Schools and robot clubs keep asking us for a small arm that pupils can build themselves and then drive from code. I'd like a desktop arm kit with three servos: one turns the arm, one tilts it and one works a gripper. Plan on 20,000 kits a year. We'll make the hardware in-house and sell the pieces loose too, so keep it to fifteen different pieces of our own at most. They have to fit our construction range: hole groups with an 8 mm centre hole and four M3 clearance holes on a 14 mm circle, standard 40 x 20 mm hobby servos, and the 20 mm disc horns for their 25-tooth shafts.

It should hold 100 g out level for minutes on end, at least 140 mm from the turning axis to the fingertips. The gripper has to hold things up to 45 mm wide without squeezing them out. It should turn through 160 degrees, point straight up, and bring the jaws down to 80 mm above the bench, because the work stands on a riser. Someone will hang 300 g on it. It needn't hold that for more than a few seconds, but the frame mustn't bend.

It gets screwed to a bench board with M3 screws from below, on a patch of 100 x 50 mm, leads aside. Class sets are carried about, so keep each arm under 450 g. It's used indoors and handled all day, so no sharp edges. The schools already have a 6 V, 10 A supply and a 50 Hz servo controller with a 3 A fuse on each channel. Pupils should manage the build with a screwdriver and one size of spanner or socket.

---

## What 100 g at arm's length asks

The tilt joint is the hard one. I put the jaws' middle 149 mm from its axis and estimate 125 g for the claw and 90 g for the tilting head:

0.98 N x 0.149 m + 1.23 N x 0.08 m + 0.88 N x 0.013 m = 0.26 N m, held for minutes.

With 300 g it becomes 0.55 N m, for seconds. The swing axis is vertical, so its servo only accelerates the arm, but its shaft carries the same overturning moment.

An MG996R standard servo stalls at 1.08 N m on 6 V and should hold about 0.3 N m for good. A standard servo that stalls at 0.3 N m would sit at 85% of stall all lesson. Three MG996Rs stalled draw 3 x 2.5 = 7.5 A, within the 10 A supply and the 3 A fuses.

## Layout

The swing servo stands shaft up on a channel. A U bracket on its horn carries the tilt axis directly above the swing axis, and the tilt servo moves with the head.

| Choice | Taken | Alternative, and why it loses |
|---|---|---|
| Tilt support | Horn in one leg, ball bearing in the other | Horn alone: 3.1 N of head, claw and load hangs about 20 mm to one side, a steady 0.06 N m on the servo's shaft |
| Jaws | Parallel, on cranks and links | Fingers fixed to the gears: at 45 mm each face leans about 16 degrees, and friction of 0.3 holds only to 17. The steady force drops from 4.9 to 1.9 N a jaw |
| Reach | 154 mm | 45 mm more takes the steady tilt torque to about 0.35 N m, past the servo |
| Frame material | 2 mm aluminium | Steel of that thickness adds about 90 g in the channel alone and breaks 450 g. Glass-filled nylon is about a tenth as stiff |

## Getting the jaws down without hitting the base

The tilt axis is 132 mm above the bench. Jaws at 80 mm need about 21 degrees below level. I set the tilt horn so that the servo's 180 degrees run from 25 below level to 155 above. At the low end the middle of the closed jaws is 70 mm up. The grip servo, which hangs under the claw, then passes the base's ear screws with just over 2 mm to spare when the arm lies along the channel. Spline and screw holes set the horn only in 3.6 degree steps, and about 2 degrees too low uses up that gap, so the stored limit must stop the head at 25.

## One cradle for two joints

The swing and tilt servos sit in the same cradle. The hole crosses in its flange lie 10.2 mm either side of the middle, which is the shaft's offset. One flange hole therefore falls in line with the shaft and takes the tilt axle; the cross at the other end bolts to the channel.

At the tilt joint, servo and cradle measure 50.4 mm from horn face to flange, between legs 52 mm apart. The 1.6 mm lets the servo slide in. The F693ZZ bearing is clamped on the axle and floats in an 8.02 mm seat, so it takes up the servo's height tolerance.

## Where 300 g bends the frame

The L bracket between cradle and claw bends flatwise across its holes. At the middle of its hole group, 25 - 8 - 2 x 3.2 = 10.6 mm is left. With 0.45 N m there, 450 / (10.6 x 2² / 6) = 64 MPa. One-millimetre sheet would see 255 MPa, past the yield of 5052-H32.

The lower cradle's ear tabs see more, with the whole 0.55 N m across their holes: 550 / (2 x (8.4 - 4) x 2² / 6) = 94 MPa.

## The claw

Two sectors, 29 mm apart, mesh 1:1. Each has a 30.5 mm crank, and links of the same length keep the finger parallel. At 62 degrees the jaws open 2 x (30.5 x sin 62° - 2.5) = 49 mm, with the near finger's heel 0.8 mm from the palm's side arm.

With the servo at 0.3 N m each jaw presses 0.3 / (2 x 0.0305) = 4.9 N, say 4 N after friction. At a friction of 0.3 two jaws hold 2.4 N, against 0.98 N for 100 g.

The jaw force acts 47.5 mm ahead of the crank pivot, while the link lies only 9.5 mm to its side, so the links carry five times the jaw force. One link above and one below each finger keep that pull in the finger's mid-plane. Pivot play is multiplied by five as well, hence 3.1 mm holes on M3 screws.

Even so each finger can turn out an estimated 3 to 4 degrees under a squeeze, which takes up to 2 x 47.5 x tan 4° = 6.6 mm of closing. Past parallel the cranks have only 2.3 degrees, or 2.4 mm, before they near the links. Jaws that met with the cranks parallel would barely press work thinner than about 4 mm. Each jaw therefore stands 2.5 mm further in, and they meet with the cranks still 4.7 degrees out. That leaves 5.0 + 2.4 = 7.4 mm of closing.

The grip servo hangs on four spacers whose spigots enter its ears. With close holes in the palm at two of them, the gear centres stay within 0.1 mm.

## Pieces and processes

At 20,000 kits, flat and folded sheet pays for dies. The brackets need an inside radius of at least one thickness. Edges are tumbled, then clear anodised.

| Piece (count) | Material | Process and what it asks |
|---|---|---|
| Base channel (1) | 5052-H32, 2 mm | Stamped; both flanges fold in one stroke |
| Servo cradle (2) | 5052-H32, 2 mm | Stamped; relief slots beside the tabs |
| Long U bracket (1) | 5052-H32, 2 mm | Stamped; leg centres reamed in line after folding |
| L bracket (1) | 5052-H32, 2 mm | Stamped, one bend |
| Angle foot (2) | 5052-H32, 1.5 mm | Stamped; the hole near the bend is drilled afterwards |
| Palm, driving sector, idler sector (1 each) | 5052-H32, 2.5 mm | Blanked flat; pilots hold centres and crank eyes; two of the palm's holes are countersunk afterwards |
| Parallel link (4), finger plate (4), pivot spacer (3) | 5052-H32, 2.5 mm | Blanked flat; 3.1 mm holes are wider than the sheet is thick |
| Servo spacer (4) | 6061-T6 | Turned from bar, tapped through |

Bought: servos, disc horns, one bearing, one 500 mm extension lead, three cable ties and M3 fasteners. Every nut is 5.5 mm across flats.

## Leads over two moving joints

The swing and tilt leads, 300 mm each, run into the channel. The grip lead is wound round its own servo and plugs into the extension, which follows the head and one U leg down to the channel. Ties take the pull off the sockets. Estimated loops are 180 mm for the tilt lead (160 needed), and for the extension 100 mm over the tilt joint (80 needed) and 120 mm over the swing joint (110 needed). That last one is too close for an estimate: measure it at both ends of travel before release, and lengthen it from the spare in the channel if it pulls.

## Order of assembly

1. Centre the servos and bolt the channel to its board. Bolt the lower cradle to the channel next, since its servo covers those screws. Fit servo, horn and U bracket.
2. Clamp the feet on the bare palm and bolt them to the L bracket while a straight driver still passes over the palm. Then fit the grip servo, sectors, links and fingers.
3. Lock the axle to the upper cradle, bolt on the claw, and bring the frame between the U legs. Slide the bearing on from outside.
4. Slide in the tilt servo, screw its horn to the leg, and only then tighten its ears. The last ear screw needs the head run down.
5. Lay the leads and store the travel limits.

Service runs the same way backwards. The claw comes off forwards once its lead is unplugged and the two screws through the feet and palm are out, and the tilt servo stays in place.

## Check against the brief

The model doesn't yet have one thing named below, the servos' resettable fuses.

- **Own pieces, fifteen at most:** met, twelve.
- **Range holes, servos and horns:** met; the cradle's flange, the claw's feet and the driving sector use only part of the hole group.
- **100 g held level:** to be tested. It asks 0.26 N m, and the 0.3 N m that the servo should hold for good is an estimate. The grip servo must hold as long; sent to its shut limit on an object it stalls, so the pupils' code has to stop it just past contact.
- **Reach 140 mm:** met, 154 mm with the jaws shut and 141 mm on a 45 mm object. Wide open and empty it's 138 mm.
- **45 mm objects:** met, 49 mm of opening, and faces that lean an estimated 4 degrees at most where friction holds to 17; thin work is pressed too, with 7.4 mm of closing against an estimated 6.6 mm of play.
- **Turn 160 degrees, point straight up:** met, 180 degrees of swing and tilt to 155 above level.
- **Jaws at 80 mm:** met, 70 mm shut and 77 mm wide open.
- **300 g without bending:** to be tested. The L bracket at 64 MPa and the lower cradle's tabs at 94 stay below the yield of 193; the claw's pivots and the swing servo's own bearings, which take the whole moment, need proof.
- **Patch 100 x 50 mm, M3 screws from below:** met, 90 x 42 mm with M3 clearance holes in the lower flange.
- **Under 450 g:** met on an estimate of 375 g.
- **Supply and fuses:** met on current, 7.5 A in all and 2.5 A a channel, and on signal, since the MG996R takes 50 Hz pulses; missed on protection, since a stalled servo goes on heating behind its 3 A fuse.
- **Tools:** met, a No. 1 cross driver for every screw and 5.5 mm for every nut. Where the sectors' teeth pass over the palm, two countersunk screws lie flush in it; low-headed JIS screws there would ask for a No. 2 driver as well.
- **No sharp edges:** to be tested after tumbling.

Trade-offs I accept, except the third, which stays open:

- The arm can't pick from the bench itself. That needs about 58 degrees below level, and the grip servo would hit the base.
- Pivot play still lets each finger turn out an estimated 3 to 4 degrees under a squeeze. The deeper jaws make up for it, at the cost of 5 mm of opening and 3 mm of reach on a 45 mm object. Play differs from claw to claw, so the build guide has pupils store the closing limit where their own empty jaws just press, short of stalling the servo.
- The servos have no thermal cut-out and no brake. Overload is for seconds only, and the head may drop when the supply is cut. A stall at 2.5 A never blows a 3 A fuse, so before release each servo needs a resettable one, tested to open before the case can burn a hand and yet let 100 g be held for minutes and 300 g for seconds. By torque that's about 0.6 A for minutes and 1.3 A for seconds, against 2.5 A at stall; which fuse tells them apart in time, and where it sits in the lead, has to be found by trial. The build guide tells pupils to lower the head before they switch off, and to keep their hands from under it at all times, since a fuse that opens drops it too. Whether a warning is enough there is for you to say; if not, the tilt joint needs a brake or a balance spring.
- The arm can tip over unless it's bolted down, so the build starts with that.

design.py (build123d, millimetres) builds the pieces and their assembly, and ends with product, the parts list, where each made piece names the folder of its shop programs. Its other words: bodies: what moves as one, the first standing still; joins: how the copies of a body hold; joints: a tree, each at 0 in the pose drawn; stops: copies that meet at the end of a range; loops: pins that close a linkage; couples: gears, screws, belts and cables; cables: drawn only; order: each copy with the way it comes from, and how far; show: about six seconds of the product at work; stands: false if it is held, hung or bolted down; mounted: what a wall, door or bench holds; in_place: wound, tied or threaded where it sits; carries: the load of its use; yearly: how many are made in a year; spec: the ratings, loads, sizes and flows of such a product; drives: what moves each axis; tools: tool points with their payload. Part 1 of 2:

FILE: design.py
"""Three-servo aluminium arm kit: base swing, head tilt and a geared parallel claw."""
from math import acos, atan2, cos, degrees, dist, pi, radians, sin, tan

from build123d import *


SWING = 8  # upright, from square to the channel
TILT = 3  # head, above level

# Travel
SERVO_TRAVEL = 180
TILT_DOWN = 25  # below level: the tilt horn is set so that the servo's travel ends here, with the grip servo over 2 clear of the base at any swing
GRIP_RANGE = 57.3  # degrees of crank from shut, which open the jaws 49
GRIP_SQUEEZE = 7  # the farthest closing limit, past shut: it takes up play in pivots and teeth, and ends before links and cranks meet; each claw's own limit is stored where its empty jaws just press, so that they don't stall the servo

# All brackets
SHEET = 2
BEND_R = 2  # one thickness inside, the least for 5052-H32
BEND_OUT = BEND_R + SHEET
CORNER_R = 3
NOTCH_R = 1
CENTRE_D = 8  # hole group of the 25T disc horn: centre hole and four M3 on a 14 circle
HOLE_D = 3.2
HOLE_CIRCLE = 7
CROSS = [(HOLE_CIRCLE, 0), (0, HOLE_CIRCLE), (-HOLE_CIRCLE, 0), (0, -HOLE_CIRCLE)]

# Base channel
CHANNEL_L, CHANNEL_W = 90, 42
CHANNEL_H = 29.4
CHANNEL_CORNER_R = 5
CHANNEL_EDGE = 12.5  # open edge to the row of hole groups
CHANNEL_WEB = CHANNEL_W - CHANNEL_EDGE
CHANNEL_PITCH = 34
CHANNEL_GROUPS = (-CHANNEL_PITCH, 0, CHANNEL_PITCH)
CHANNEL_EXTRA = [(-HOLE_CIRCLE, y) for y in (-13.5, 13.5)]

# MG996R standard servo; heights from the bottom of the case
SERVO_L, SERVO_W, SERVO_H = 40.7, 19.7, 42.9
SHAFT_OFFSET = 10.2  # shaft to the middle of the case
CASE_R, CASE_CHAMFER = 1.2, 0.5
SHOULDER_Z, DECK_Z, PAD_Z = 35.5, 37, 37.8
DECK_R = 9.3
PAD_FROM, PAD_TO = 11.7, 24.5
PIN_BULGE_R, GEAR_BULGE_R, GEAR_BULGE_X = 2.5, 7.5, 20
BOSSES = ((13, 38.5), (10.5, 39.5))  # diameter, top
SEAMS = (4.5, 25)
SEAM = 0.3
EAR_L, EAR_W, EAR_T, EAR_Z = 54.5, 18.5, 2.3, 28
EAR_PITCH, EAR_GAUGE = 49.5, 10
EAR_HOLE_D, EAR_SLOT = 4.2, 2.4
RIB_L, RIB_W, RIB_H = 52, 1.2, 2
CASE_SCREW_D, CASE_SCREW_H, CASE_SCREW_INSET = 3.6, 1.8, 2.4
CASE_NOTCH, CASE_NOTCH_H = 4.8, 1.2  # the bottom cover's corners are stepped for those screws
CASE_SCREW_RECESS = (2, 0.5, 0.8)
GROMMET_L, GROMMET_W, GROMMET_H, GROMMET_Z = 2, 5.6, 3.6, 4.5
SPLINE_TEETH, SPLINE_D, SPLINE_ROOT_D = 25, 5.9, 5.5  # 25T servo spline
SPLINE_FIT, SPLINE_LEAD_IN = 0.04, 0.35
JOURNAL_D, JOURNAL_PLAY, GEAR_ROOM = 6, 0.03, 0.3
OUTPUT_GEAR_D, OUTPUT_GEAR_Z, OUTPUT_GEAR_H = 16, 29, 4  # output gear under the cap, without its teeth
SHAFT_THREAD = 7
SUPPLY_VOLTS, STALL_AMPS = 6, 2.5
STALL_TORQUE, HOLD_TORQUE = 1.08, 0.3  # N m: at 6 V, and what the closed case bears for good, at 0.7 A

# 25T disc horn, a stock accessory of the servo
HORN_D = 20
HORN_DISC = 3  # one diameter of thread for its M3 screws
HORN_HUB_D, HORN_H = 9, 5.5
HORN_SOCKET = 3  # depth of the spline
HORN_RECESS_D, HORN_RECESS = 6, 1.2
HORN_CHAMFER = 0.3
HORN_TOP = SERVO_H - HORN_SOCKET + HORN_H

# Servo cradle; heights from the underside of its flange
CRADLE_L, CRADLE_H, CRADLE_D = 58, 37, 25.5
CRADLE_BACK = 14.8  # servo's middle plane to the outside of the back plate, with room for screw heads and a spanner inside
CRADLE_FRONT = CRADLE_BACK - CRADLE_D
FLANGE_L = 42
WING_Z = 8.5
TAB_Z, TAB_GAP = 33, 41.2
RELIEF_W, RELIEF_Z = 2, 28
CROWN_L = TAB_GAP - 2 * RELIEF_W
GROUP_Z = 24.9
WING_PITCH, WING_HOLE_Z = 48.5, 24.4
CRADLE_GROUPS = [(-SHAFT_OFFSET, GROUP_Z), (SHAFT_OFFSET, GROUP_Z), (0, GROUP_Z - SHAFT_OFFSET)]
TAB_HOLE_D = 4
TAB_HOLES = [(x, y) for x in (-EAR_PITCH / 2, EAR_PITCH / 2) for y in (-EAR_GAUGE / 2, EAR_GAUGE / 2)]
WING_HOLES = [(x, z) for x in (-WING_PITCH / 2, WING_PITCH / 2) for z in (WING_HOLE_Z, WING_HOLE_Z - EAR_GAUGE)]
FLANGE_HOLES = [(x + u, v) for x in (-SHAFT_OFFSET, SHAFT_OFFSET) for u, v in [(0, 0), *CROSS]]  # two crosses of five

# Long U and L bracket
STRAP_W = 25
U_SPAN, U_RISE = 56, 52  # outside width; underside of the web to the tilt axis
U_LEG_HOLES = (19, 36)  # below the tilt axis
U_WEB_HOLES = (-18, 18)
SEAT_D, SEAT_CHAMFER = 8.02, 0.3  # bearing seat, a slip fit after anodising
L_LONG, L_SHORT = 24, 16  # hole group to the outside of the other leg

# Flanged ball bearing F693ZZ in the far leg
BEARING_BORE, BEARING_D, BEARING_W = 3, 8, 4
BEARING_FLANGE_D, BEARING_FLANGE = 9.5, 0.9
INNER_RING_D, OUTER_RING_BORE = 4.4, 6.8
RACE_D, RACE_W, RACE_PLAY = 5.6, 2, 0.02
SHIELD_RECESS, RING_CHAMFER = 0.2, 0.15

# Claw; x from the line of the two sectors toward the tips, z from the middle of the palm
PLATE = 2.5
PIVOT_D = 3.1  # close on M3, since play at a pivot shows five times at the jaw
PIVOT_PLAY = 0.1  # end float of each running plate, set by the lock nuts
SECTOR_Y = 14.5
CRANK = 30.5
CRANK_SHUT = 4.7  # degrees that the cranks still stand out when the jaws meet, so that play leaves enough closing for thin work
JAW_RISE = CRANK * sin(radians(CRANK_SHUT))  # 2.5
LINK_X, LINK_Y = 20, 5
FOOT_X = -27  # mounting face

# Angle foot
FOOT_SHEET = 1.5
FOOT_BEND_R = 1.5  # one thickness
FOOT_W, FOOT_L, FOOT_CORNER_R = 20, 11, 2
FOOT_SHOULDER, FOOT_TOP = 4.5, 10.5  # where the flange's round top begins and ends, from the claw's axis
FOOT_HOLES = [(7.7, y) for y in (-5, 5)]

# Palm
PALM_REAR, PALM_FRONT, PALM_NOSE = -25, 24.5, 8
PALM_NEAR, PALM_FAR, PALM_FAR_R = -24, 21, 8  # shoulders under the two sectors
PALM_CORNER_R = 2
ARM_W, ARM_END = 17, -54
WINDOW_W, WINDOW_END, WINDOW_R = 8, -46.5, 1.25
HORN_HOLE_D = 21  # the horn's disc dips into it
PALM_PIVOTS = [(LINK_X, -LINK_Y), (LINK_X, LINK_Y), (0, SECTOR_Y)]
PALM_HOLES = [(13, 7), (-13, 3.5)]  # x, diameter
PALM_SLOT_Y, PALM_SLOT_L, PALM_SLOT_W = 6, 14, 4  # under the idler
SPACER_HOLES = [(x, y - SECTOR_Y - SHAFT_OFFSET) for y in (EAR_PITCH / 2, -EAR_PITCH / 2) for x in (-EAR_GAUGE / 2, EAR_GAUGE / 2)]
DATUM_HOLE_D = 3.1  # for the two spacers next to the servo's shaft

# Servo spacer; with the datum holes, its spigot keeps the sectors' centres within 0.1, and so their backlash from 0.09 to 0.25
SPACER_D, SPACER_L, SPACER_CHAMFER = 6, 10, 0.3
SPIGOT_D, SPIGOT_L, SPIGOT_CHAMFER = EAR_HOLE_D - 0.1, EAR_T - 0.1, 0.2  # enters the servo's ear

# Gear sectors: 20 degree involute, seven teeth of nineteen
MODULE, TEETH, SECTOR_TEETH = 1.5, 19, 7
PRESSURE_ANGLE, PROFILE_SHIFT = 20, 0.1
SECTOR_R, ROOT_R = 12.5, 0.5
TOOTH_ANGLE = 360 / TEETH
CRANK_HUB_R, CRANK_END_R, CRANK_BLEND_R = 5.7, 4.5, 1.5

# Parallel link and pivot spacer
EYE_D, LINK_W, LINK_BLEND_R = 7.2, 3.2, 1.5

# Finger plate; x from its link pivot, y from the claw's axis when the cranks lie along it; the jaw stands JAW_RISE beyond
FINGER_HEEL_R, FINGER_KNEE_R = 5, 4.4
FINGER_L, FINGER_BACK, FINGER_THROAT = 32.5, 9.3, 3.8
FINGER_NOSE_R, FINGER_BLEND_R, FINGER_THROAT_R = 8, 15, 1.25
JAW_L, JAW_RAMP = 10, 3.5
JAW_TOE = 0.7  # the jaws meet at their noses, and turn flat as play is taken up
JAW_GROOVES, JAW_PITCH, JAW_GROOVE_W, JAW_GROOVE_DEPTH = 5, 1.8, 1.2, 0.4  # serrated jaws
TIP_HOLE = (27, 4.5)

# M3 fasteners: ISO 7045 screws, ISO 4032, ISO 4035 and ISO 10511 nuts, ISO 7092 washers
THREAD_D, THREAD_PITCH = 3, 0.5
HEAD_D, HEAD_H, HEAD_DOME, HEAD_CROWN_D, HEAD_DOME_R = 5.6, 2.4, 1.3, 2.6, 2
SINK_D, SUNK_HEAD_D = 6.3, 5.5  # ISO 7046, flush in the palm where the sectors' teeth pass over
SUNK_H = (SINK_D - THREAD_D) / 2
RECESS_D, RECESS_W, RECESS_DEPTH = 3.2, 0.8, 1.6
POINT = 0.35
NUT_AF, NUT_H, NUT_CHAMFER = 5.5, 2.4, 0.4
NUT_BLANK_D = 6.4
THIN_NUT_H = 1.5  # on the tilt axle
LOCK_NUT_H, LOCK_COLLAR_D, LOCK_COLLAR_R = 4, 5.2, 0.6
WASHER_D, WASHER_T = 6, 0.5  # under each pivot nut and ear nut

# Servo lead: three wires side by side and a three-way socket of 2.54 pitch
WIRE_D = 1.4
WIRE_COLOURS = ("#5a2f20 plastic", "#b3201c plastic", "#ee7d1e plastic")  # ground, supply, signal
WRAP_SIDE, WRAP_END, WRAP_R = 2.6, 2, 6.3  # the grip lead, wound round its servo
PLUG_L, PLUG_W, PLUG_T, PLUG_PITCH = 14, 7.9, 2.6, 2.54
PLUG_KEY, PLUG_PIN, PLUG_PIN_DEPTH = 0.6, 1, 6
PLUG_LATCH = (2.5, 1.5, 0.8)
CRIMP_W, CRIMP_L = 1.6, 5  # the cavity in which each wire ends

# Extension of the grip lead: its pin end, which takes the servo's socket
SHROUD_L, SHROUD_DEPTH, SHROUD_WALL, SHROUD_PLAY = 20, 8, 0.7, 0.05
SHROUD_T = PLUG_T + 2 * SHROUD_WALL
SHROUD_END = PLUG_L + SHROUD_L - SHROUD_DEPTH  # length of the mated pair
PIN_W, PIN_L = 0.64, 5.8

# Cable tie, drawn tight through a bracket's hole and round its edge
TIE_W, TIE_T, TIE_SPAN = 2.5, 1, 11.5
TIE_HEAD = (3.5, 4.5, 4.5)

UP = (Align.CENTER, Align.CENTER, Align.MIN)
DOWN = (Align.CENTER, Align.CENTER, Align.MAX)


def polar(r, angle, centre=(0, 0)):
    return centre[0] + r * cos(radians(angle)), centre[1] + r * sin(radians(angle))


def group_holes(x=0, y=0):
    """The five holes of a horn's hole group, as (x, y, diameter)."""
    return [(x, y, CENTRE_D), *((x + u, y + v, HOLE_D) for u, v in CROSS)]


def hole_sketch(holes, plane=Plane.XY):
    with BuildSketch(plane) as sketch:
        for x, y, d in holes:
            with Locations((x, y)):
                Circle(d / 2)
    return sketch.sketch


def outline(corners, plane=Plane.XY):
    """A polygon through corners (x, y) or (x, y, radius), anticlockwise."""
    with BuildSketch(plane) as sketch:
        Polygon(*[c[:2] for c in corners], align=None)
        for x, y, radius in (c for c in corners if len(c) == 3):
            fillet(sketch.vertices().sort_by_distance((x, y, 0))[0], radius)
    return sketch.sketch


def tapered_bar(a, radius_a, b, radius_b):
    """Two circles and what lies between their tangents."""
    way = degrees(atan2(b[1] - a[1], b[0] - a[0]))
    side = degrees(acos((radius_a - radius_b) / dist(a, b)))
    with BuildSketch() as sketch:
        Polygon(polar(radius_a, way - side, a), polar(radius_b, way - side, b), polar(radius_b, way + side, b), polar(radius_a, way + side, a), align=None)
        for centre, radius in ((a, radius_a), (b, radius_b)):
            with Locations(centre):
                Circle(radius)
    return sketch.sketch


def spline_corners(fit=0):
    """Tips and roots of the 25T spline; the fit comes off the shaft."""
    return [polar(((SPLINE_ROOT_D if k % 2 else SPLINE_D) - fit) / 2, k * 180 / SPLINE_TEETH) for k in range(2 * SPLINE_TEETH)]


CHANNEL_FLANGE_HOLES = [h for y in CHANNEL_GROUPS for h in group_holes(0, y)] + [(x, y, HOLE_D) for x, y in CHANNEL_EXTRA]
CHANNEL_WEB_HOLES = [h for y in CHANNEL_GROUPS for h in group_holes(y, CHANNEL_H / 2)]


def make_base_channel():
    """Lies along y on one flange; the origin is under the middle hole group."""
    edge, web, top = -CHANNEL_EDGE, CHANNEL_WEB, CHANNEL_H
    section = outline([(edge, 0), (web, 0, BEND_OUT), (web, top, BEND_OUT), (edge, top), (edge, top - SHEET),
                       (web - SHEET, top - SHEET, BEND_R), (web - SHEET, SHEET, BEND_R), (edge, SHEET)], Plane.XZ)
    flange_holes, web_holes = hole_sketch(CHANNEL_FLANGE_HOLES), hole_sketch(CHANNEL_WEB_HOLES, Plane.YZ.offset(web))
    with BuildPart() as channel:
        extrude(section, CHANNEL_L / 2, both=True)
        fillet(channel.edges().filter_by(Axis.Z).group_by(Axis.X)[0], CHANNEL_CORNER_R)
        extrude(flange_holes, top, dir=(0, 0, 1), mode=Mode.SUBTRACT)
        extrude(web_holes, SHEET, dir=(-1, 0, 0), mode=Mode.SUBTRACT)
    return channel.part


CRADLE_BACK_HOLES = [h for x, z in CRADLE_GROUPS for h in group_holes(x, z)] + [(x, z, TAB_HOLE_D) for x, z in WING_HOLES]


def make_servo_cradle():
    """Bay for a standard 40 x 20 servo; the origin is under the middle of the servo."""
    back, inner, front, tab_root = CRADLE_BACK, CRADLE_BACK - SHEET, CRADLE_FRONT, TAB_Z - BEND_OUT
    half = [(FLANGE_L / 2, BEND_OUT), (FLANGE_L / 2, WING_Z, NOTCH_R), (CRADLE_L / 2, WING_Z, CORNER_R), (CRADLE_L / 2, tab_root), (TAB_GAP / 2, tab_root),
            (TAB_GAP / 2, RELIEF_Z), (CROWN_L / 2, RELIEF_Z), (CROWN_L / 2, CRADLE_H, CORNER_R)]
    back_plane = Plane.XZ.offset(-back)
    plate = outline(half + [(-x, *rest) for x, *rest in half[::-1]], back_plane)
    flange = outline([(front, 0), (back, 0, BEND_OUT), (back, WING_Z - SHEET), (inner, WING_Z - SHEET), (inner, SHEET, BEND_R), (front, SHEET)], Plane.YZ)
    tab = outline([(front, TAB_Z), (front, TAB_Z - SHEET), (inner, TAB_Z - SHEET, BEND_R), (inner, RELIEF_Z), (back, RELIEF_Z), (back, TAB_Z, BEND_OUT)], Plane.YZ.offset(TAB_GAP / 2))
    back_holes = hole_sketch(CRADLE_BACK_HOLES, back_plane)
    flange_holes = hole_sketch([(x, y, HOLE_D) for x, y in FLANGE_HOLES])
    tab_holes = hole_sketch([(x, y, TAB_HOLE_D) for x, y in TAB_HOLES], Plane.XY.offset(TAB_Z))
    with BuildPart() as cradle:
        extrude(plate, SHEET, dir=(0, -1, 0))
        extrude(flange, FLANGE_L / 2, both=True)
        right_tab = extrude(tab, (CRADLE_L - TAB_GAP) / 2, dir=(1, 0, 0))
        mirror(right_tab, Plane.YZ)
        fillet(cradle.edges().filter_by(Axis.Z).group_by(Axis.Y)[0], CORNER_R)
        extrude(back_holes, SHEET, dir=(0, -1, 0), mode=Mode.SUBTRACT)
        extrude(flange_holes, SHEET, dir=(0, 0, 1), mode=Mode.SUBTRACT)
        extrude(tab_holes, SHEET, dir=(0, 0, -1), mode=Mode.SUBTRACT)
    return cradle.part


U_LEG = [(0, U_RISE, SEAT_D), *group_holes(0, U_RISE)[1:]] + [(0, U_RISE - drop, HOLE_D) for drop in U_LEG_HOLES]
U_WEB = group_holes() + [(0, y, HOLE_D) for y in U_WEB_HOLES]


def make_long_u_bracket():
    """Stands on its web; the centre hole of either leg takes the F693ZZ bearing from outside, and lets it float along the axis."""
    out, inner = U_SPAN / 2, U_SPAN / 2 - SHEET
    section = outline([(-out, 0, BEND_OUT), (out, 0, BEND_OUT), (out, U_RISE), (inner, U_RISE), (inner, SHEET, BEND_R),
                       (-inner, SHEET, BEND_R), (-inner, U_RISE), (-out, U_RISE)], Plane.YZ)
    leg_holes, web_holes = hole_sketch(U_LEG, Plane.XZ), hole_sketch(U_WEB)
    with BuildPart() as bracket:
        extrude(section, STRAP_W / 2, both=True)
        with BuildSketch(Plane.XZ.offset(inner), Plane.XZ.offset(-out)):
            with Locations((0, U_RISE)):
                Circle(STRAP_W / 2)
        extrude(amount=SHEET)
        extrude(leg_holes, out, both=True, mode=Mode.SUBTRACT)
        extrude(web_holes, SHEET, dir=(0, 0, 1), mode=Mode.SUBTRACT)
        seats = bracket.edges().filter_by(GeomType.CIRCLE).filter_by(lambda e: abs(2 * e.radius - SEAT_D) < 0.001).sort_by(Axis.Y)
        chamfer([seats[0], seats[-1]], SEAT_CHAMFER)
    return bracket.part


def make_l_bracket():
    """The origin is under the long leg's hole group; the short leg hangs down at +x."""
    drop = SHEET - L_SHORT
    section = outline([(0, SHEET), (0, 0), (L_LONG - SHEET, 0, BEND_R), (L_LONG - SHEET, drop), (L_LONG, drop), (L_LONG, SHEET, BEND_OUT)], Plane.XZ)
    short_plane = Plane.YZ.offset(L_LONG - SHEET)
    long_holes, short_holes = hole_sketch(group_holes()), hole_sketch(group_holes(0, drop), short_plane)
    with BuildPart() as bracket:
        extrude(section, STRAP_W / 2, both=True)
        Cylinder(STRAP_W / 2, SHEET, align=UP)
        with BuildSketch(short_plane):
            with Locations((0, drop)):
                Circle(STRAP_W / 2)
            with Locations((0, drop)):
                Rectangle(STRAP_W, STRAP_W, align=(Align.CENTER, Align.MAX), mode=Mode.INTERSECT)
        extrude(amount=SHEET)
        extrude(long_holes, SHEET, dir=(0, 0, 1), mode=Mode.SUBTRACT)
        extrude(short_holes, SHEET, dir=(1, 0, 0), mode=Mode.SUBTRACT)
    return bracket.part


def make_angle_foot():
    """Half of the claw's horn-sized flange; the origin is where the claw's axis meets the mounting face."""
    seat, bend_out = PLATE / 2, FOOT_BEND_R + FOOT_SHEET
    section = outline([(0, seat, bend_out), (FOOT_L, seat), (FOOT_L, seat + FOOT_SHEET), (FOOT_SHEET, seat + FOOT_SHEET, FOOT_BEND_R), (FOOT_SHEET, FOOT_TOP), (0, FOOT_TOP)], Plane.XZ)
    leg_holes = hole_sketch([(x, y, HOLE_D) for x, y in FOOT_HOLES])
    with BuildPart() as foot:
        extrude(section, FOOT_W / 2, both=True)
        fillet(foot.edges().filter_by(Axis.Z).group_by(Axis.X)[-1], FOOT_CORNER_R)
        with BuildSketch(Plane.YZ):
            with BuildLine():
                ThreePointArc((-FOOT_W / 2, FOOT_SHOULDER), (0, FOOT_TOP), (FOOT_W / 2, FOOT_SHOULDER))
                Polyline((FOOT_W / 2, FOOT_SHOULDER), (FOOT_W / 2, 2 * FOOT_TOP), (-FOOT_W / 2, 2 * FOOT_TOP), (-FOOT_W / 2, FOOT_SHOULDER))
            make_face()
            with Locations((0, HOLE_CIRCLE)):
                Circle(HOLE_D / 2)
        extrude(amount=FOOT_SHEET, dir=(1, 0, 0), mode=Mode.SUBTRACT)
        extrude(leg_holes, seat + FOOT_SHEET, dir=(0, 0, 1), mode=Mode.SUBTRACT)
    return foot.part


def make_palm():
    """Carries both sectors and the links; the grip servo hangs under the windowed side arm."""
    arm, r = ARM_W / 2, PALM_CORNER_R
    plan = outline([(PALM_REAR, -FOOT_W / 2, r), (-arm, PALM_NEAR, r), (-arm, ARM_END, CORNER_R), (arm, ARM_END, CORNER_R), (arm, PALM_NEAR, r), (PALM_FRONT, -PALM_NOSE, r),
                    (PALM_FRONT, PALM_NOSE, r), (arm / 2, PALM_FAR, PALM_FAR_R), (-arm / 2, PALM_FAR, PALM_FAR_R), (PALM_REAR, FOOT_W / 2, r)])
    screws = [*SPACER_HOLES[2:], *((FOOT_X + x, y) for x, y in FOOT_HOLES)]
    holes = hole_sketch([(x, y, PIVOT_D) for x, y in PALM_PIVOTS] + [(x, y, DATUM_HOLE_D) for x, y in SPACER_HOLES[:2]]
                        + [(x, y, HOLE_D) for x, y in screws] + [(x, 0, d) for x, d in PALM_HOLES])
    with BuildPart() as palm:
        extrude(plan, PLATE, dir=(0, 0, 1))
        extrude(holes, PLATE, dir=(0, 0, 1), mode=Mode.SUBTRACT)
        with Locations(*[(x, y, PLATE) for x, y in SPACER_HOLES[:2]]):
            Cone(THREAD_D / 2, SINK_D / 2, SUNK_H, align=DOWN, mode=Mode.SUBTRACT)
        with BuildSketch() as window:
            with Locations((0, -SECTOR_Y)):
                Circle(HORN_HOLE_D / 2)
                Rectangle(WINDOW_W, -SECTOR_Y - WINDOW_END, align=(Align.CENTER, Align.MAX))
            fillet(window.vertices().filter_by(lambda v: abs(abs(v.X) - WINDOW_W / 2) < 0.01), WINDOW_R)
            with Locations((0, PALM_SLOT_Y)):
                SlotOverall(PALM_SLOT_L, PALM_SLOT_W)
        extrude(amount=PLATE, mode=Mode.SUBTRACT)
    return palm.part


def tooth_sketch():
    """One tooth along +x: radial below the base circle, an arc through the involute above it."""
    pitch_r, pressure = MODULE * TEETH / 2, radians(PRESSURE_ANGLE)
    base_r, tip_r = pitch_r * cos(pressure), pitch_r + MODULE * (1 + PROFILE_SHIFT)
    at_base = (pi / 2 + 2 * PROFILE_SHIFT * tan(pressure)) / TEETH + tan(pressure) - pressure
    flank = [polar(r, degrees(at_base - tan(acos(base_r / r)) + acos(base_r / r))) for r in (base_r, (base_r + tip_r) / 2, tip_r)]
    other = [(x, -y) for x, y in flank]
    with BuildSketch() as tooth:
        with BuildLine():
            Polyline(flank[0], (0, 0), other[0])
            ThreePointArc(*other)
            Line(other[-1], flank[-1])
            ThreePointArc(*flank[::-1])
        make_face()
    return tooth.sketch


def sector(first_tooth, centre_d):
    """A toothed disc with its crank along +x and two holes for a horn."""
    tooth, crank = tooth_sketch(), tapered_bar((0, 0), CRANK_HUB_R, (CRANK, 0), CRANK_END_R)
    holes = hole_sketch([(0, 0, centre_d), (CRANK, 0, PIVOT_D), (HOLE_CIRCLE, 0, HOLE_D), (-HOLE_CIRCLE, 0, HOLE_D)])
    with BuildPart() as part:
        with BuildSketch() as plan:
            Circle(SECTOR_R)
            with PolarLocations(0, SECTOR_TEETH, first_tooth, SECTOR_TEETH * TOOTH_ANGLE):
                add(tooth)
            add(crank)
            on_rim = plan.vertices().filter_by(lambda v: abs(dist((v.X, v.Y), (0, 0)) - SECTOR_R) < 0.01 and v.X < SECTOR_R - 0.01)
            at_crank = on_rim.sort_by(Axis.X)[-2:]
            fillet([v for v in on_rim if v not in at_crank], ROOT_R)
            fillet([plan.vertices().sort_by_distance(v)[0] for v in at_crank], CRANK_BLEND_R)
        extrude(amount=PLATE)
        extrude(holes, PLATE, dir=(0, 0, 1), mode=Mode.SUBTRACT)
    return part.part


def make_driving_sector():
    return sector(90 - TOOTH_ANGLE, CENTRE_D)


def make_idler_sector():
    return sector(270 - (SECTOR_TEETH - 1.5) * TOOTH_ANGLE, PIVOT_D)


def make_parallel_link():
    with BuildPart() as link:
        with BuildSketch() as plan:
            Rectangle(CRANK, LINK_W, align=(Align.MIN, Align.CENTER))
            with Locations((0, 0), (CRANK, 0)):
                Circle(EYE_D / 2)
            fillet(plan.vertices().filter_by(lambda v: abs(abs(v.Y) - LINK_W / 2) < 0.01), LINK_BLEND_R)
        extrude(amount=PLATE)
        with Locations((0, 0, PLATE), (CRANK, 0, PLATE)):
            Hole(PIVOT_D / 2)
    return link.part


def make_finger_plate():
    """Two make a finger; turned over, the same plate serves the other side."""
    heel, knee = (-LINK_X, SECTOR_Y), (0, LINK_Y)
    web = tapered_bar(heel, FINGER_HEEL_R, knee, FINGER_KNEE_R)
    jaw, toe = FINGER_L - JAW_L, JAW_L * tan(radians(JAW_TOE))
    blade = outline([(0, FINGER_THROAT), (jaw - JAW_RAMP, FINGER_THROAT, FINGER_THROAT_R), (jaw, toe - JAW_RISE), (FINGER_L, -JAW_RISE), (FINGER_L, FINGER_BACK, FINGER_NOSE_R), (0, FINGER_BACK)])
    holes = hole_sketch([(*heel, PIVOT_D), (*knee, PIVOT_D), (*TIP_HOLE, HOLE_D)])
    with BuildPart() as finger:
        with BuildSketch() as plan:
            add([web, blade])
            fillet(plan.vertices().sort_by_distance((FINGER_KNEE_R / 2, FINGER_BACK, 0))[0], FINGER_BLEND_R)
            fillet(plan.vertices().sort_by_distance((FINGER_KNEE_R, FINGER_THROAT, 0))[0], FINGER_THROAT_R)
            with Locations(Pos(jaw + JAW_L / 2, toe / 2 - JAW_RISE) * Rot(0, 0, -JAW_TOE)):
                with GridLocations(JAW_PITCH, 0, JAW_GROOVES, 1):
                    Polygon((-JAW_GROOVE_W, -JAW_GROOVE_DEPTH), (JAW_GROOVE_W, -JAW_GROOVE_DEPTH), (0, JAW_GROOVE_DEPTH), align=None, mode=Mode.SUBTRACT)
        extrude(amount=PLATE)
        extrude(holes, PLATE, dir=(0, 0, 1), mode=Mode.SUBTRACT)
    return finger.part


def make_pivot_spacer():
    with BuildPart() as spacer:
        Cylinder(EYE_D / 2, PLATE, align=UP)
        Hole(PIVOT_D / 2)
    return spacer.part


def make_servo_spacer():
    """Tapped M3 right through; the origin is on the shoulder that bears on the servo's ear."""
    with BuildPart() as spacer:
        Cylinder(SPACER_D / 2, SPACER_L, align=UP)
        chamfer(spacer.edges().sort_by(Axis.Z)[-1], SPACER_CHAMFER)
        Cylinder(SPIGOT_D / 2, SPIGOT_L, align=DOWN)
        chamfer(spacer.edges().sort_by(Axis.Z)[0], SPIGOT_CHAMFER)
        Hole(THREAD_D / 2)
    return spacer.part


def make_disc_horn():
    """25T disc horn with four M3 holes; the origin is on its face, the hub points to -z."""
    with BuildPart() as horn:
        Cylinder(HORN_D / 2, HORN_DISC, align=DOWN)
        Cylinder(HORN_HUB_D / 2, HORN_H, align=DOWN)
        rims = horn.edges().filter_by(GeomType.CIRCLE)
        chamfer(rims.group_by(SortBy.RADIUS)[-1] + rims.group_by(Axis.Z)[0], HORN_CHAMFER)
        CounterBoreHole(HOLE_D / 2, HORN_RECESS_D / 2, HORN_RECESS)
        with Locations(*CROSS):
            Hole(THREAD_D / 2)
        with BuildSketch(Plane.XY.offset(-HORN_H)):
            Polygon(*spline_corners(), align=None)
        extrude(amount=HORN_SOCKET, mode=Mode.SUBTRACT)
        with Locations((0, 0, -HORN_H)):
            Cone(SPLINE_D / 2 + HORN_CHAMFER, SPLINE_D / 2 - HORN_CHAMFER, 2 * HORN_CHAMFER, align=UP, mode=Mode.SUBTRACT)
    return horn.part


CASE_END = SHAFT_OFFSET - SERVO_L / 2  # the end at which the lead leaves


def make_servo_case():
    """MG996R: bottom cover, body and gear cap; the origin is under the shaft."""
    middle = (SHAFT_OFFSET, 0)
    ear_holes = [(SHAFT_OFFSET + x, y) for x, y in TAB_HOLES]
    with BuildPart() as case:
        with Locations(middle):
            Box(SERVO_L, SERVO_W, SHOULDER_Z, align=UP)
        fillet(case.edges().filter_by(Axis.Z), CASE_R)
        chamfer(case.edges().group_by(Axis.Z)[0] + case.edges().group_by(Axis.Z)[-1], CASE_CHAMFER)
        with BuildSketch(*[Plane.XY.offset(z) for z in SEAMS]):
            with Locations(middle):
                Rectangle(SERVO_L, SERVO_W)
                RectangleRounded(SERVO_L - 2 * SEAM, SERVO_W - 2 * SEAM, CASE_R - SEAM, mode=Mode.SUBTRACT)
        extrude(amount=SEAM, mode=Mode.SUBTRACT)
        # Ears with open holes and a rib each
        with BuildSketch(Plane.XY.offset(EAR_Z)):
            with Locations(middle):
                RectangleRounded(EAR_L, EAR_W, CASE_R)
            with Locations(*ear_holes):
                Circle(EAR_HOLE_D / 2, mode=Mode.SUBTRACT)
            with Locations(middle):
                with GridLocations(EAR_L, EAR_GAUGE, 2, 2):
                    Rectangle(EAR_L - EAR_PITCH, EAR_SLOT, mode=Mode.SUBTRACT)
        extrude(amount=EAR_T)
        with BuildSketch(Plane.XZ):
            with Locations((SHAFT_OFFSET, EAR_Z + EAR_T)):
                Polygon((-RIB_L / 2, 0), (RIB_L / 2, 0), (SERVO_L / 2, RIB_H), (-SERVO_L / 2, RIB_H), align=None)
        extrude(amount=RIB_W / 2, both=True)
        # Gear deck and label pad, each with a bulge over a gear pin, and the bearing boss
        with BuildSketch(Plane.XY.offset(SHOULDER_Z)):
            Circle(DECK_R)
            Rectangle(PAD_TO, 2 * DECK_R, align=(Align.MIN, Align.CENTER))
            with Locations((GEAR_BULGE_X, 0)):
                Circle(GEAR_BULGE_R)
        extrude(amount=DECK_Z - SHOULDER_Z)
        with BuildSketch(Plane.XY.offset(DECK_Z)):
            with Locations((PAD_FROM, 0)):
                Rectangle(PAD_TO - PAD_FROM, 2 * DECK_R, align=(Align.MIN, Align.CENTER))
                Circle(PIN_BULGE_R)
        extrude(amount=PAD_Z - DECK_Z)
        for d, top in BOSSES:
            with Locations((0, 0, DECK_Z)):
                Cylinder(d / 2, top - DECK_Z, align=UP)
        # Grommet, and the heads of the four case screws in their notches
        with Locations((CASE_END - GROMMET_L, 0, GROMMET_Z)):
            Box(GROMMET_L + SEAM, GROMMET_W, GROMMET_H, align=(Align.MIN, Align.CENTER, Align.CENTER))
        with BuildSketch():
            with Locations(middle):
                with GridLocations(SERVO_L, SERVO_W, 2, 2):
                    RectangleRounded(2 * CASE_NOTCH, 2 * CASE_NOTCH, CASE_NOTCH - CASE_SCREW_INSET)
        extrude(amount=CASE_NOTCH_H, mode=Mode.SUBTRACT)
        with Locations((*middle, CASE_NOTCH_H)):
            with GridLocations(SERVO_L - 2 * CASE_SCREW_INSET, SERVO_W - 2 * CASE_SCREW_INSET, 2, 2):
                Cone(CASE_SCREW_D / 2 - CASE_CHAMFER, CASE_SCREW_D / 2, CASE_SCREW_H, align=DOWN)
                with Locations((0, 0, -CASE_SCREW_H)):
                    for angle in (0, 90):
                        Box(*CASE_SCREW_RECESS, rotation=(0, 0, angle), align=UP, mode=Mode.SUBTRACT)
        # Room for the output
        with Locations((0, 0, OUTPUT_GEAR_Z - JOURNAL_PLAY)):
            Cylinder(OUTPUT_GEAR_D / 2 + GEAR_ROOM, OUTPUT_GEAR_H + 2 * JOURNAL_PLAY, align=UP, mode=Mode.SUBTRACT)
            Cylinder(JOURNAL_D / 2 + JOURNAL_PLAY, SERVO_H, align=UP, mode=Mode.SUBTRACT)
    return case.part


def make_servo_output():
    """Output gear, journal and 25T spline, tapped M3; the origin is the case's."""
    spline_from = BOSSES[-1][1]
    with BuildPart() as output:
        with Locations((0, 0, OUTPUT_GEAR_Z)):
            Cylinder(OUTPUT_GEAR_D / 2, OUTPUT_GEAR_H, align=UP)
            Cylinder(JOURNAL_D / 2, spline_from - OUTPUT_GEAR_Z, align=UP)
        with BuildSketch(Plane.XY.offset(spline_from)):
            Polygon(*spline_corners(SPLINE_FIT), align=None)
        extrude(amount=SERVO_H - spline_from)
        with BuildSketch(Plane.XZ):
            Polygon((SPLINE_D / 2, SERVO_H), (SPLINE_D / 2 - SPLINE_LEAD_IN, SERVO_H), (SPLINE_D / 2, SERVO_H - SPLINE_LEAD_IN), align=None)
        revolve(axis=Axis.Z, mode=Mode.SUBTRACT)
        with Locations((0, 0, SERVO_H)):
            Hole(THREAD_D / 2, SHAFT_THREAD)
    return output.part


def make_bearing_outer_ring():
    """The flange lies on z = 0 and the ring points to -z; balls and shields are drawn with it."""
    with BuildPart() as ring:
        Cylinder(BEARING_D / 2, BEARING_W - BEARING_FLANGE, align=DOWN)
        chamfer(ring.edges().sort_by(Axis.Z)[0], RING_CHAMFER)
        Cylinder(BEARING_FLANGE_D / 2, BEARING_FLANGE, align=UP)
        with Locations((0, 0, BEARING_FLANGE - BEARING_W / 2)):
            Cylinder(OUTER_RING_BORE / 2, BEARING_W, mode=Mode.SUBTRACT)
            Cylinder(OUTER_RING_BORE / 2, BEARING_W - 2 * SHIELD_RECESS)
            Cylinder(INNER_RING_D / 2 + RACE_PLAY, BEARING_W, mode=Mode.SUBTRACT)
            Cylinder(RACE_D / 2 + RACE_PLAY, RACE_W + 2 * RACE_PLAY, mode=Mode.SUBTRACT)
    return ring.part


def make_bearing_inner_ring():
    with BuildPart() as ring:
        with Locations((0, 0, BEARING_FLANGE - BEARING_W / 2)):
            Cylinder(INNER_RING_D / 2, BEARING_W)
            Cylinder(RACE_D / 2, RACE_W)
            Cylinder(BEARING_BORE / 2, BEARING_W, mode=Mode.SUBTRACT)
    return ring.part


def make_screw(length):
    shank, head, top, rim = THREAD_D / 2, HEAD_D / 2, HEAD_H, HEAD_H - HEAD_DOME
    with BuildPart() as screw:
        with BuildSketch(Plane.XZ):
            with BuildLine():
                Polyline((HEAD_CROWN_D / 2, top), (0, top), (0, -length), (shank - POINT, -length), (shank, POINT - length), (shank, 0), (head, 0), (head, rim))
                RadiusArc((head, rim), (HEAD_CROWN_D / 2, top), -HEAD_DOME_R)
            make_face()
        revolve(axis=Axis.Z)
        for plane in (Plane.XZ, Plane.YZ):
            with BuildSketch(plane):
                Polygon((-RECESS_W / 2, top - RECESS_DEPTH), (RECESS_W / 2, top - RECESS_DEPTH), (RECESS_D / 2, top), (-RECESS_D / 2, top), align=None)
            extrude(amount=RECESS_W / 2, both=True, mode=Mode.SUBTRACT)
    return screw.part


def make_countersunk_screw(length):
    """The origin is on the flat of its head."""
    shank, head = THREAD_D / 2, SUNK_HEAD_D / 2
    with BuildPart() as screw:
        with BuildSketch(Plane.XZ):
            Polygon((0, 0), (0, -length), (shank - POINT, -length), (shank, POINT - length), (shank, -SUNK_H), (head, head - SINK_D / 2), (head, 0), align=None)
        revolve(axis=Axis.Z)
        for plane in (Plane.XZ, Plane.YZ):
            with BuildSketch(plane):
                Polygon((-RECESS_W / 2, -RECESS_DEPTH), (RECESS_W / 2, -RECESS_DEPTH), (RECESS_D / 2, 0), (-RECESS_D / 2, 0), align=None)
            extrude(amount=RECESS_W / 2, both=True, mode=Mode.SUBTRACT)
    return screw.part


def make_nut(height=NUT_H):
    with BuildPart() as nut:
        Cylinder(NUT_BLANK_D / 2, height, align=UP)
        chamfer(nut.edges().filter_by(GeomType.CIRCLE), NUT_CHAMFER)
        with BuildSketch():
            RegularPolygon(NUT_AF / 2, 6, major_radius=False, rotation=30)
        extrude(amount=height, mode=Mode.INTERSECT)
        Hole(THREAD_D / 2)
    return nut.part


def make_lock_nut():
    hexagon = make_nut()
    with BuildPart() as nut:
        Cylinder(LOCK_COLLAR_D / 2, LOCK_NUT_H, align=UP)
        fillet(nut.edges().sort_by(Axis.Z)[-1], LOCK_COLLAR_R)
        add(hexagon)
        Hole(THREAD_D / 2)
    return nut.part


def make_washer():
    with BuildPart() as washer:
        Cylinder(WASHER_D / 2, WASHER_T, align=UP)
        Hole(HOLE_D / 2)
    return washer.part


def make_servo_plug():
    """Keyed by two chamfers; the wires enter at x = 0 and the pins at +x."""
    with BuildPart() as plug:
        Box(PLUG_L, PLUG_W, PLUG_T, align=(Align.MIN, Align.CENTER, Align.CENTER))
        chamfer(plug.edges().filter_by(Axis.X).group_by(Axis.Z)[0], PLUG_KEY)
        with Locations((PLUG_L, 0, 0)):
            with GridLocations(0, PLUG_PITCH, 1, 3):
                Box(2 * PLUG_PIN_DEPTH, PLUG_PIN, PLUG_PIN, mode=Mode.SUBTRACT)
        with Locations((PLUG_L / 2, 0, PLUG_T / 2)):
            with GridLocations(0, PLUG_PITCH, 1, 3):
                Box(*PLUG_LATCH, mode=Mode.SUBTRACT)
        with GridLocations(0, PLUG_PITCH, 1, 3):
            Box(2 * CRIMP_L, CRIMP_W, CRIMP_W, mode=Mode.SUBTRACT)
    return plug.part


def make_extension_plug():
    """Three pins in a keyed shroud; the origin is on its floor, the mouth faces -x and the wires leave at +x."""
    along = (Align.MIN, Align.CENTER, Align.CENTER)
    with BuildPart() as plug:
        with Locations((-SHROUD_DEPTH, 0, 0)):
            Box(SHROUD_L, PLUG_W + 2 * SHROUD_WALL, SHROUD_T, align=along)
        with BuildSketch(Plane.YZ) as mouth:
            Rectangle(PLUG_W + 2 * SHROUD_PLAY, PLUG_T + 2 * SHROUD_PLAY)
            chamfer(mouth.vertices().group_by(Axis.Y)[0], PLUG_KEY)
        extrude(amount=-SHROUD_DEPTH, mode=Mode.SUBTRACT)
        with Locations((-PIN_L, 0, 0)):
            with GridLocations(0, PLUG_PITCH, 1, 3):
                Box(PIN_L, PIN_W, PIN_W, align=along)
        with Locations((SHROUD_L - SHROUD_DEPTH, 0, 0)):
            with GridLocations(0, PLUG_PITCH, 1, 3):
                Box(2 * CRIMP_L, CRIMP_W, CRIMP_W, mode=Mode.SUBTRACT)
    return plug.part


def make_cable_tie():
    """The origin is the middle of the bracket's hole, on the face that the lead lies on; the bracket's edge is toward +x."""
    opening = SHEET + WIRE_D
    with BuildPart() as tie:
        with Locations((TIE_T + TIE_SPAN / 2, 0, opening / 2 - SHEET)):
            Box(TIE_SPAN + 2 * TIE_T, TIE_W, opening + 2 * TIE_T)
            fillet(tie.edges().filter_by(Axis.Y), TIE_T)
            with Locations((TIE_SPAN / 2, 0, 0)):
                Box(*TIE_HEAD, align=(Align.MIN, Align.CENTER, Align.CENTER))
            Box(TIE_SPAN, TIE_W, opening, mode=Mode.SUBTRACT)
    return tie.part


# Frames of the links, from the floor out
FLIP = Rot(180, 0, 0)
IN_CRADLE = Pos(SHAFT_OFFSET, 0, EAR_Z - TAB_Z)
CHANNEL = Pos(0, -2 * SHAFT_OFFSET, 0)
SWING_SERVO = Pos(0, 0, CHANNEL_H + TAB_Z - EAR_Z) * Rot(0, 0, -90)
LOWER_CRADLE = SWING_SERVO * IN_CRADLE
UPRIGHT = Pos(0, 0, CHANNEL_H + TAB_Z - EAR_Z + HORN_TOP) * Rot(0, 0, SWING)
SHOULDER = UPRIGHT * Pos(0, 0, U_RISE)
HEAD = SHOULDER * Rot(0, -TILT, 0)
ACROSS = Rot(90, 0, 0) * Pos(0, 0, U_SPAN / 2 - SHEET - HORN_TOP)
TILT_SERVO = HEAD * ACROSS
UPPER_CRADLE = TILT_SERVO * IN_CRADLE
TILT_HORN = SHOULDER * ACROSS * Pos(0, 0, HORN_TOP)
AXLE = UPPER_CRADLE * Pos(-SHAFT_OFFSET, 0, SHEET)
# The bearing is clamped between the axle's two nuts and floats in its seat, 1 inward and 1.6 outward, to suit the servo's height
BEARING = SHOULDER * ACROSS * IN_CRADLE * Pos(-SHAFT_OFFSET, 0, BEARING_FLANGE - BEARING_W - THIN_NUT_H) * FLIP
L_BRACKET = UPPER_CRADLE * Pos(SHAFT_OFFSET, CRADLE_BACK, GROUP_Z) * Rot(-90, 0, 0)
WRIST = L_BRACKET * Pos(L_LONG, 0, SHEET - L_SHORT)
CLAW = WRIST * Pos(-FOOT_X, 0, 0)

# Levels in the claw
PALM_TOP = PLATE / 2
FINGER_TOP = PALM_TOP + PLATE
CRANK_Z = FINGER_TOP + PIVOT_PLAY
CRANK_TOP = CRANK_Z + PLATE
LOWER_LINK_Z = -PALM_TOP - PIVOT_PLAY - PLATE  # a second link under each finger
GRIP_HORN = CLAW * Pos(0, -SECTOR_Y, CRANK_Z) * Rot(0, 0, -CRANK_SHUT)
GRIP_SERVO = CLAW * Pos(0, -SECTOR_Y, CRANK_Z - HORN_TOP) * Rot(0, 0, -90)
HORNS = [UPRIGHT, TILT_HORN, GRIP_HORN]
SIDES = (-1, 1)  # near, far
CRANK_X = CRANK * cos(radians(CRANK_SHUT))
FINGER_X = LINK_X + CRANK_X

# Bolts: where the head bears, and the thickness between head and nut
# Ear screws get thread locker and only 0.15 N m, which spares the plastic ears and holds four times the stall torque by friction
EAR_SEATS = [cradle * Pos(x, y, TAB_Z + EAR_T) for cradle in (LOWER_CRADLE, UPPER_CRADLE) for x, y in TAB_HOLES]
BOLTS = [
    *((LOWER_CRADLE * Pos(SHAFT_OFFSET + x, 0, SHEET), 2 * SHEET) for x in (-HOLE_CIRCLE, HOLE_CIRCLE)),  # 1-2 cradle to channel
    *((seat, EAR_T + SHEET + WASHER_T) for seat in EAR_SEATS),  # 3-10 servo ears, with washers 8-15
    *((L_BRACKET * Pos(x, y, -SHEET) * FLIP, 2 * SHEET) for x, y in CROSS),  # 11-14 L bracket to cradle
    *((CLAW * Pos(FINGER_X + TIP_HOLE[0], side * (TIP_HOLE[1] + JAW_RISE), FINGER_TOP), 2 * PLATE) for side in SIDES),  # 15-16 fingertips
]
PALM_BOLTS = [(WRIST * Pos(x, y, PALM_TOP + FOOT_SHEET), PLATE + 2 * FOOT_SHEET) for x, y in FOOT_HOLES]  # nuts 17-18
FOOT_BOLTS = [(WRIST * Pos(FOOT_SHEET, 0, z) * Rot(0, 90, 0), FOOT_SHEET + SHEET) for z in (HOLE_CIRCLE, -HOLE_CIRCLE)]  # nuts 19-20
PIVOTS = [  # the lock nuts leave these just free
    *((CLAW * Pos(LINK_X, side * LINK_Y, CRANK_TOP), CRANK_TOP - LOWER_LINK_Z) for side in SIDES),  # 1-2 links on the palm
    *((CLAW * Pos(FINGER_X, side * (LINK_Y + JAW_RISE), CRANK_TOP), CRANK_TOP - LOWER_LINK_Z) for side in SIDES),  # 3-4 links on the fingers
    *((CLAW * Pos(CRANK_X, side * (SECTOR_Y + JAW_RISE), CRANK_TOP), CRANK_TOP + PALM_TOP) for side in SIDES),  # 5-6 cranks on the fingers
    (CLAW * Pos(0, SECTOR_Y, CRANK_TOP), CRANK_TOP + PALM_TOP),  # 7 idler on the palm
]
SHORT_SCREWS = [  # with thread locker
    *(horn * Pos(0, 0, -HORN_RECESS) for horn in HORNS),  # 1-3 horns to the servo shafts
    *(horn * Pos(x, y, SHEET) for horn in HORNS[:2] for x, y in CROSS),  # 4-11 U bracket to the horns
    *(GRIP_HORN * Pos(x, 0, PLATE) for x in (-HOLE_CIRCLE, HOLE_CIRCLE)),  # 12-13 driving sector to its horn
    *(CLAW * Pos(x, y, PALM_TOP) for x, y in SPACER_HOLES[2:]),  # 14-15 palm to the outer spacers
    *(CLAW * Pos(x, y, -PALM_TOP - SPACER_L - EAR_T) * FLIP for x, y in SPACER_HOLES),  # 16-19 servo to the spacers
    *(seat for seat, grip in FOOT_BOLTS),  # 20-21 feet to L bracket; they end in their nuts, so that a socket passes to the tilt servo's ears
]
COUNTERSUNK_SCREWS = [CLAW * Pos(x, y, PALM_TOP) for x, y in SPACER_HOLES[:2]]  # palm to the inner spacers

# Sockets of the swing, tilt and grip leads, and of the grip lead's extension
ON_EDGE = Rot(90, 0, 0)
PLUGS = [
    Pos(11, -70, PLUG_W / 2) * Rot(0, 0, -96) * ON_EDGE,
    Pos(-1, -16, SHEET + PLUG_W / 2) * Rot(0, 0, -90) * ON_EDGE,  # inside the channel
    GRIP_SERVO * Pos(19, -(SERVO_W + SHROUD_T) / 2, 17.5) * Rot(0, 0, 180) * ON_EDGE,  # tucked under a turn of its own lead
    Pos(23, -38, SHEET + PLUG_W / 2) * Rot(0, 0, 90) * ON_EDGE,  # inside the channel
]
EXTENSION_PLUG = PLUGS[2] * Pos(PLUG_L, 0, 0)
TIES = [
    UPPER_CRADLE * Pos(SHAFT_OFFSET, 0, SHEET) * Rot(0, 0, -90),  # 1 inside the upper cradle's flange
    SHOULDER * Pos(0, U_SPAN / 2 - SHEET, -U_LEG_HOLES[-1]) * ON_EDGE * Rot(0, 0, 180),  # 2 inside the far leg
    CHANNEL * Pos(0, CHANNEL_PITCH + HOLE_CIRCLE, CHANNEL_H - SHEET) * Rot(0, 180, 0),  # 3 in the channel's far mouth
]


def under(seat, grip):
    """The place of a nut or washer on the far side of a bolted stack."""
    return seat * Pos(0, 0, -grip) * FLIP


def point(frame, *at):
    return [round(v, 4) for v in (frame * Pos(*at)).position]


def way(frame, *along):
    return [round(v, 6) for v in (frame * Pos(*along)).position - frame.position]


def named(piece, *numbers):
    return [f"{piece}-{n}" for n in numbers]

if __name__ == "__main__":
    cradle, horn, case, output = make_servo_cradle(), make_disc_horn(), make_servo_case(), make_servo_output()
    foot, link, finger_plate, pivot_spacer, servo_spacer = make_angle_foot(), make_parallel_link(), make_finger_plate(), make_pivot_spacer(), make_servo_spacer()
    screw = {length: make_screw(length) for length in (6, 8, 10, 12, 14, 18)}
    countersunk_screw, nut, lock_nut, washer, plug = make_countersunk_screw(6), make_nut(), make_lock_nut(), make_washer(), make_servo_plug()
    tie = make_cable_tie()
    assembly = Compound(children=[
        CHANNEL * make_base_channel(),  # Base channel-1
        LOWER_CRADLE * cradle,  # Servo cradle-1
        UPPER_CRADLE * cradle,  # Servo cradle-2
        UPRIGHT * make_long_u_bracket(),  # Long U bracket-1
        L_BRACKET * make_l_bracket(),  # L bracket-1
        *[place * case for place in (SWING_SERVO, TILT_SERVO, GRIP_SERVO)],  # Servo case
        *[place * Pos(0, 0, -HORN_TOP) * output for place in HORNS],  # Servo output
        *[place * horn for place in HORNS],  # Disc horn
        BEARING * make_bearing_outer_ring(),  # Bearing outer ring-1
        BEARING * make_bearing_inner_ring(),  # Bearing inner ring-1
        WRIST * foot,  # Angle foot-1
        WRIST * FLIP * foot,  # Angle foot-2
        CLAW * Pos(0, 0, -PALM_TOP) * make_palm(),  # Palm-1
        GRIP_HORN * make_driving_sector(),  # Driving sector-1
        CLAW * Pos(0, SECTOR_Y, CRANK_Z) * Rot(0, 0, CRANK_SHUT) * make_idler_sector(),  # Idler sector-1
        *[CLAW * Pos(LINK_X, side * LINK_Y, z) * Rot(0, 0, side * CRANK_SHUT) * link for side in SIDES for z in (CRANK_Z, LOWER_LINK_Z)],  # Parallel link
        *[CLAW * Pos(FINGER_X, -JAW_RISE, z) * FLIP * finger_plate for z in (FINGER_TOP, PALM_TOP)],  # Finger plate
        *[CLAW * Pos(FINGER_X, JAW_RISE, z) * finger_plate for z in (PALM_TOP, -PALM_TOP)],  # Finger plate
        *[CLAW * Pos(x, y, PALM_TOP) * pivot_spacer for x, y in PALM_PIVOTS],  # Pivot spacer
        *[CLAW * Pos(x, y, -PALM_TOP - SPACER_L) * servo_spacer for x, y in SPACER_HOLES],  # Servo spacer
        *[seat * screw[6] for seat in SHORT_SCREWS],  # Screw M3x6
        *[seat * countersunk_screw for seat in COUNTERSUNK_SCREWS],  # Countersunk screw M3x6
        *[seat * screw[8] for seat, grip in BOLTS],  # Screw M3x8
        *[seat * screw[10] for seat, grip in PALM_BOLTS],  # Screw M3x10
        AXLE * screw[12],  # Screw M3x12-1
        PIVOTS[-1][0] * screw[14],  # Screw M3x14-1
        *[seat * screw[18] for seat, grip in PIVOTS[:-1]],  # Screw M3x18
        *[under(seat, grip) * nut for seat, grip in BOLTS + PALM_BOLTS + FOOT_BOLTS],  # Nut M3
        under(AXLE, SHEET) * make_nut(THIN_NUT_H),  # Thin nut M3-1
        *[under(seat, grip) * washer for seat, grip in [*PIVOTS, *((seat, EAR_T + SHEET) for seat in EAR_SEATS)]],  # Washer M3
        *[under(seat, grip + WASHER_T) * lock_nut for seat, grip in PIVOTS],  # Lock nut M3
        under(AXLE, SHEET + THIN_NUT_H + BEARING_W) * lock_nut,  # Lock nut M3-8
        *[place * plug for place in PLUGS],  # Servo plug
        EXTENSION_PLUG * make_extension_plug(),  # Extension plug-1
        *[place * tie for place in TIES],  # Cable tie
    ])

ANODISED = {"material": "aluminium 5052-H32", "finish": "anodised aluminium"}
PLATED = {"material": "cold-heading steel C10C", "finish": "nickel"}
SERVO = "MG996R metal-gear servo, 4.8 to 7.2 V, 1.08 N m and 2.5 A at stall on 6 V"
BALL_BEARING = "flanged ball bearing F693ZZ 3x8x4"


def tapped(x, y, top, depth):
    return {"male": False, "d": THREAD_D, "pitch": THREAD_PITCH, "from": [x, y, top], "to": [x, y, top - depth]}


def hinge(name, on, moves, frame, axis=(0, 0, 1), **more):
    return {"name": name, "type": "hinge", "on": on, "moves": moves, "at": point(frame, 0, 0, 0), "axis": way(frame, *axis), **more}


def put(copies, frame, *moves):
    """A step of the assembly: the moves, in that frame, lead from the copies' place outward."""
    return {"put": [copies] if isinstance(copies, str) else copies, "path": [way(frame, *move) for move in moves]}


def ear_bolts(numbers, frame, screw_moves, nut_moves):
    """Screw, washer and nut of each of these ear holes in turn."""
    return [step for n in numbers for step in (put(f"Screw M3x8-{n}", frame, *screw_moves), put(f"Washer M3-{n + 5}", frame, *nut_moves), put(f"Nut M3-{n}", frame, *nut_moves))]


def servo(n):
    return [f"Servo case-{n}", f"Servo output-{n}"]


def grommet(body, case):
    return body, case, (CASE_END - GROMMET_L, 0, GROMMET_Z), (-1, 0, 0), (0, -1, 0)


def in_plug(body, plug, *places):
    """The wires fan out to the pitch of the contacts."""
    return [(body, plug, (x, 0, 0), (1, 0, 0), (0, 1, 0), PLUG_PITCH) for x in places]


def in_tie(body, tie, x, heading, across):
    """A lead lies flat on the bracket, x from the tie's hole."""
    return body, tie, (x, 0, WIRE_D / 2), (0, heading, 0), (across, 0, 0)


def on_wire(k, body, frame, at, heading, across, pitch=WIRE_D):
    """Where the k-th wire from the middle one passes a row of its route; across leads from brown to orange."""
    heading = Vector(heading).normalized()
    across = (Vector(across) - heading * heading.dot(Vector(across))).normalized()
    return [body, point(frame, *(Vector(at) + across * k * pitch)), way(frame, *heading)]


def lead(route):
    """Three wires side by side."""
    return [{"d": WIRE_D, "finish": colour, "through": [on_wire(k, *row) for row in route]} for k, colour in enumerate(WIRE_COLOURS, -1)]


def wrap_end(x, side, z):
    """Half a turn of the grip lead round one end of its servo."""
    inside = x - side * WRAP_R
    return [((inside, side * WRAP_Y, z), (side, 0, 0), (0, 0, 1)), ((x, side * (WRAP_Y - WRAP_R), z), (0, -side, 0), (0, 0, 1)),
            ((x, -side * (WRAP_Y - WRAP_R), z), (0, -side, 0), (0, 0, 1)), ((inside, -side * WRAP_Y, z), (-side, 0, 0), (0, 0, 1))]


FLOOR = Location()
WRAP_Y, WRAP_BACK, WRAP_FRONT = SERVO_W / 2 + WRAP_SIDE, CASE_END - WRAP_END, CASE_END + SERVO_L + WRAP_END
WRAP_OVER = (SERVO_W + WIRE_D) / 2 + SHROUD_T  # where the first turn binds the plugs to the case
SWING_ROUTE = [
    grommet("base", SWING_SERVO),
    ("base", FLOOR, (4, 34, 44), (0.4, 1, 0.2), (-1, 0.4, 0)),
    ("base", FLOOR, (14, 48, 35), (0.5, 0.1, -1), (-1, 0, -0.5)),
    ("base", FLOOR, (23, 37, 14), (0.1, -1, -0.8), (-1, 0, 0.2)),
    ("base", FLOOR, (20, 15, 7), (-0.15, -1, 0), (-0.3, 0, 1)),
    ("base", FLOOR, (11.7, -63, 4.6), (-0.1, -1, -0.04), (0, 0, 1)),
    *in_plug("base", PLUGS[0], 0, CRIMP_L)]
TILT_ROUTE = [
    grommet("head", TILT_SERVO),
    # One free loop over both joints
    ("upright", SHOULDER, (-51, 24, -33), (-0.05, 0.3, -1), (1, -0.6, 0)),
    ("base", FLOOR, (-26, 46, 24), (1, 0.15, -0.45), (0, -1, -0.6)),
    ("base", FLOOR, (-12, 38, 24), (0.35, -1, 0.25), (-1, -0.3, -0.4)),
    in_tie("base", TIES[2], 9.5, -1, 1),
    ("base", FLOOR, (-6, 2, 15), (0.25, -1, -0.9), (-1, 0, 1)),
    *in_plug("base", PLUGS[1], 0, CRIMP_L)]
GRIP_ROUTE = [
    grommet("head", GRIP_SERVO),
    *(("head", GRIP_SERVO, *row) for row in (
        ((-21, 8, 7), (0, 1, 0.3), (-1, 0, 0.6)),
        ((-13, 15.5, 10), (1, 0, 0.15), (0, 0.3, 1)),
        *wrap_end(WRAP_FRONT, 1, 12.5),
        ((13.5, -WRAP_OVER, 14), (-1, 0, 0), (0, 0, 1)),
        ((2, -WRAP_OVER, 11.5), (-1, 0, -0.3), (0, 0, 1)),
        *wrap_end(WRAP_BACK, -1, 10),
        ((10, 14.5, 16.5), (1, 0, 0.15), (0, 0, 1)),
        *wrap_end(WRAP_FRONT, 1, 17.5))),
    *in_plug("head", PLUGS[2], 0, CRIMP_L)]
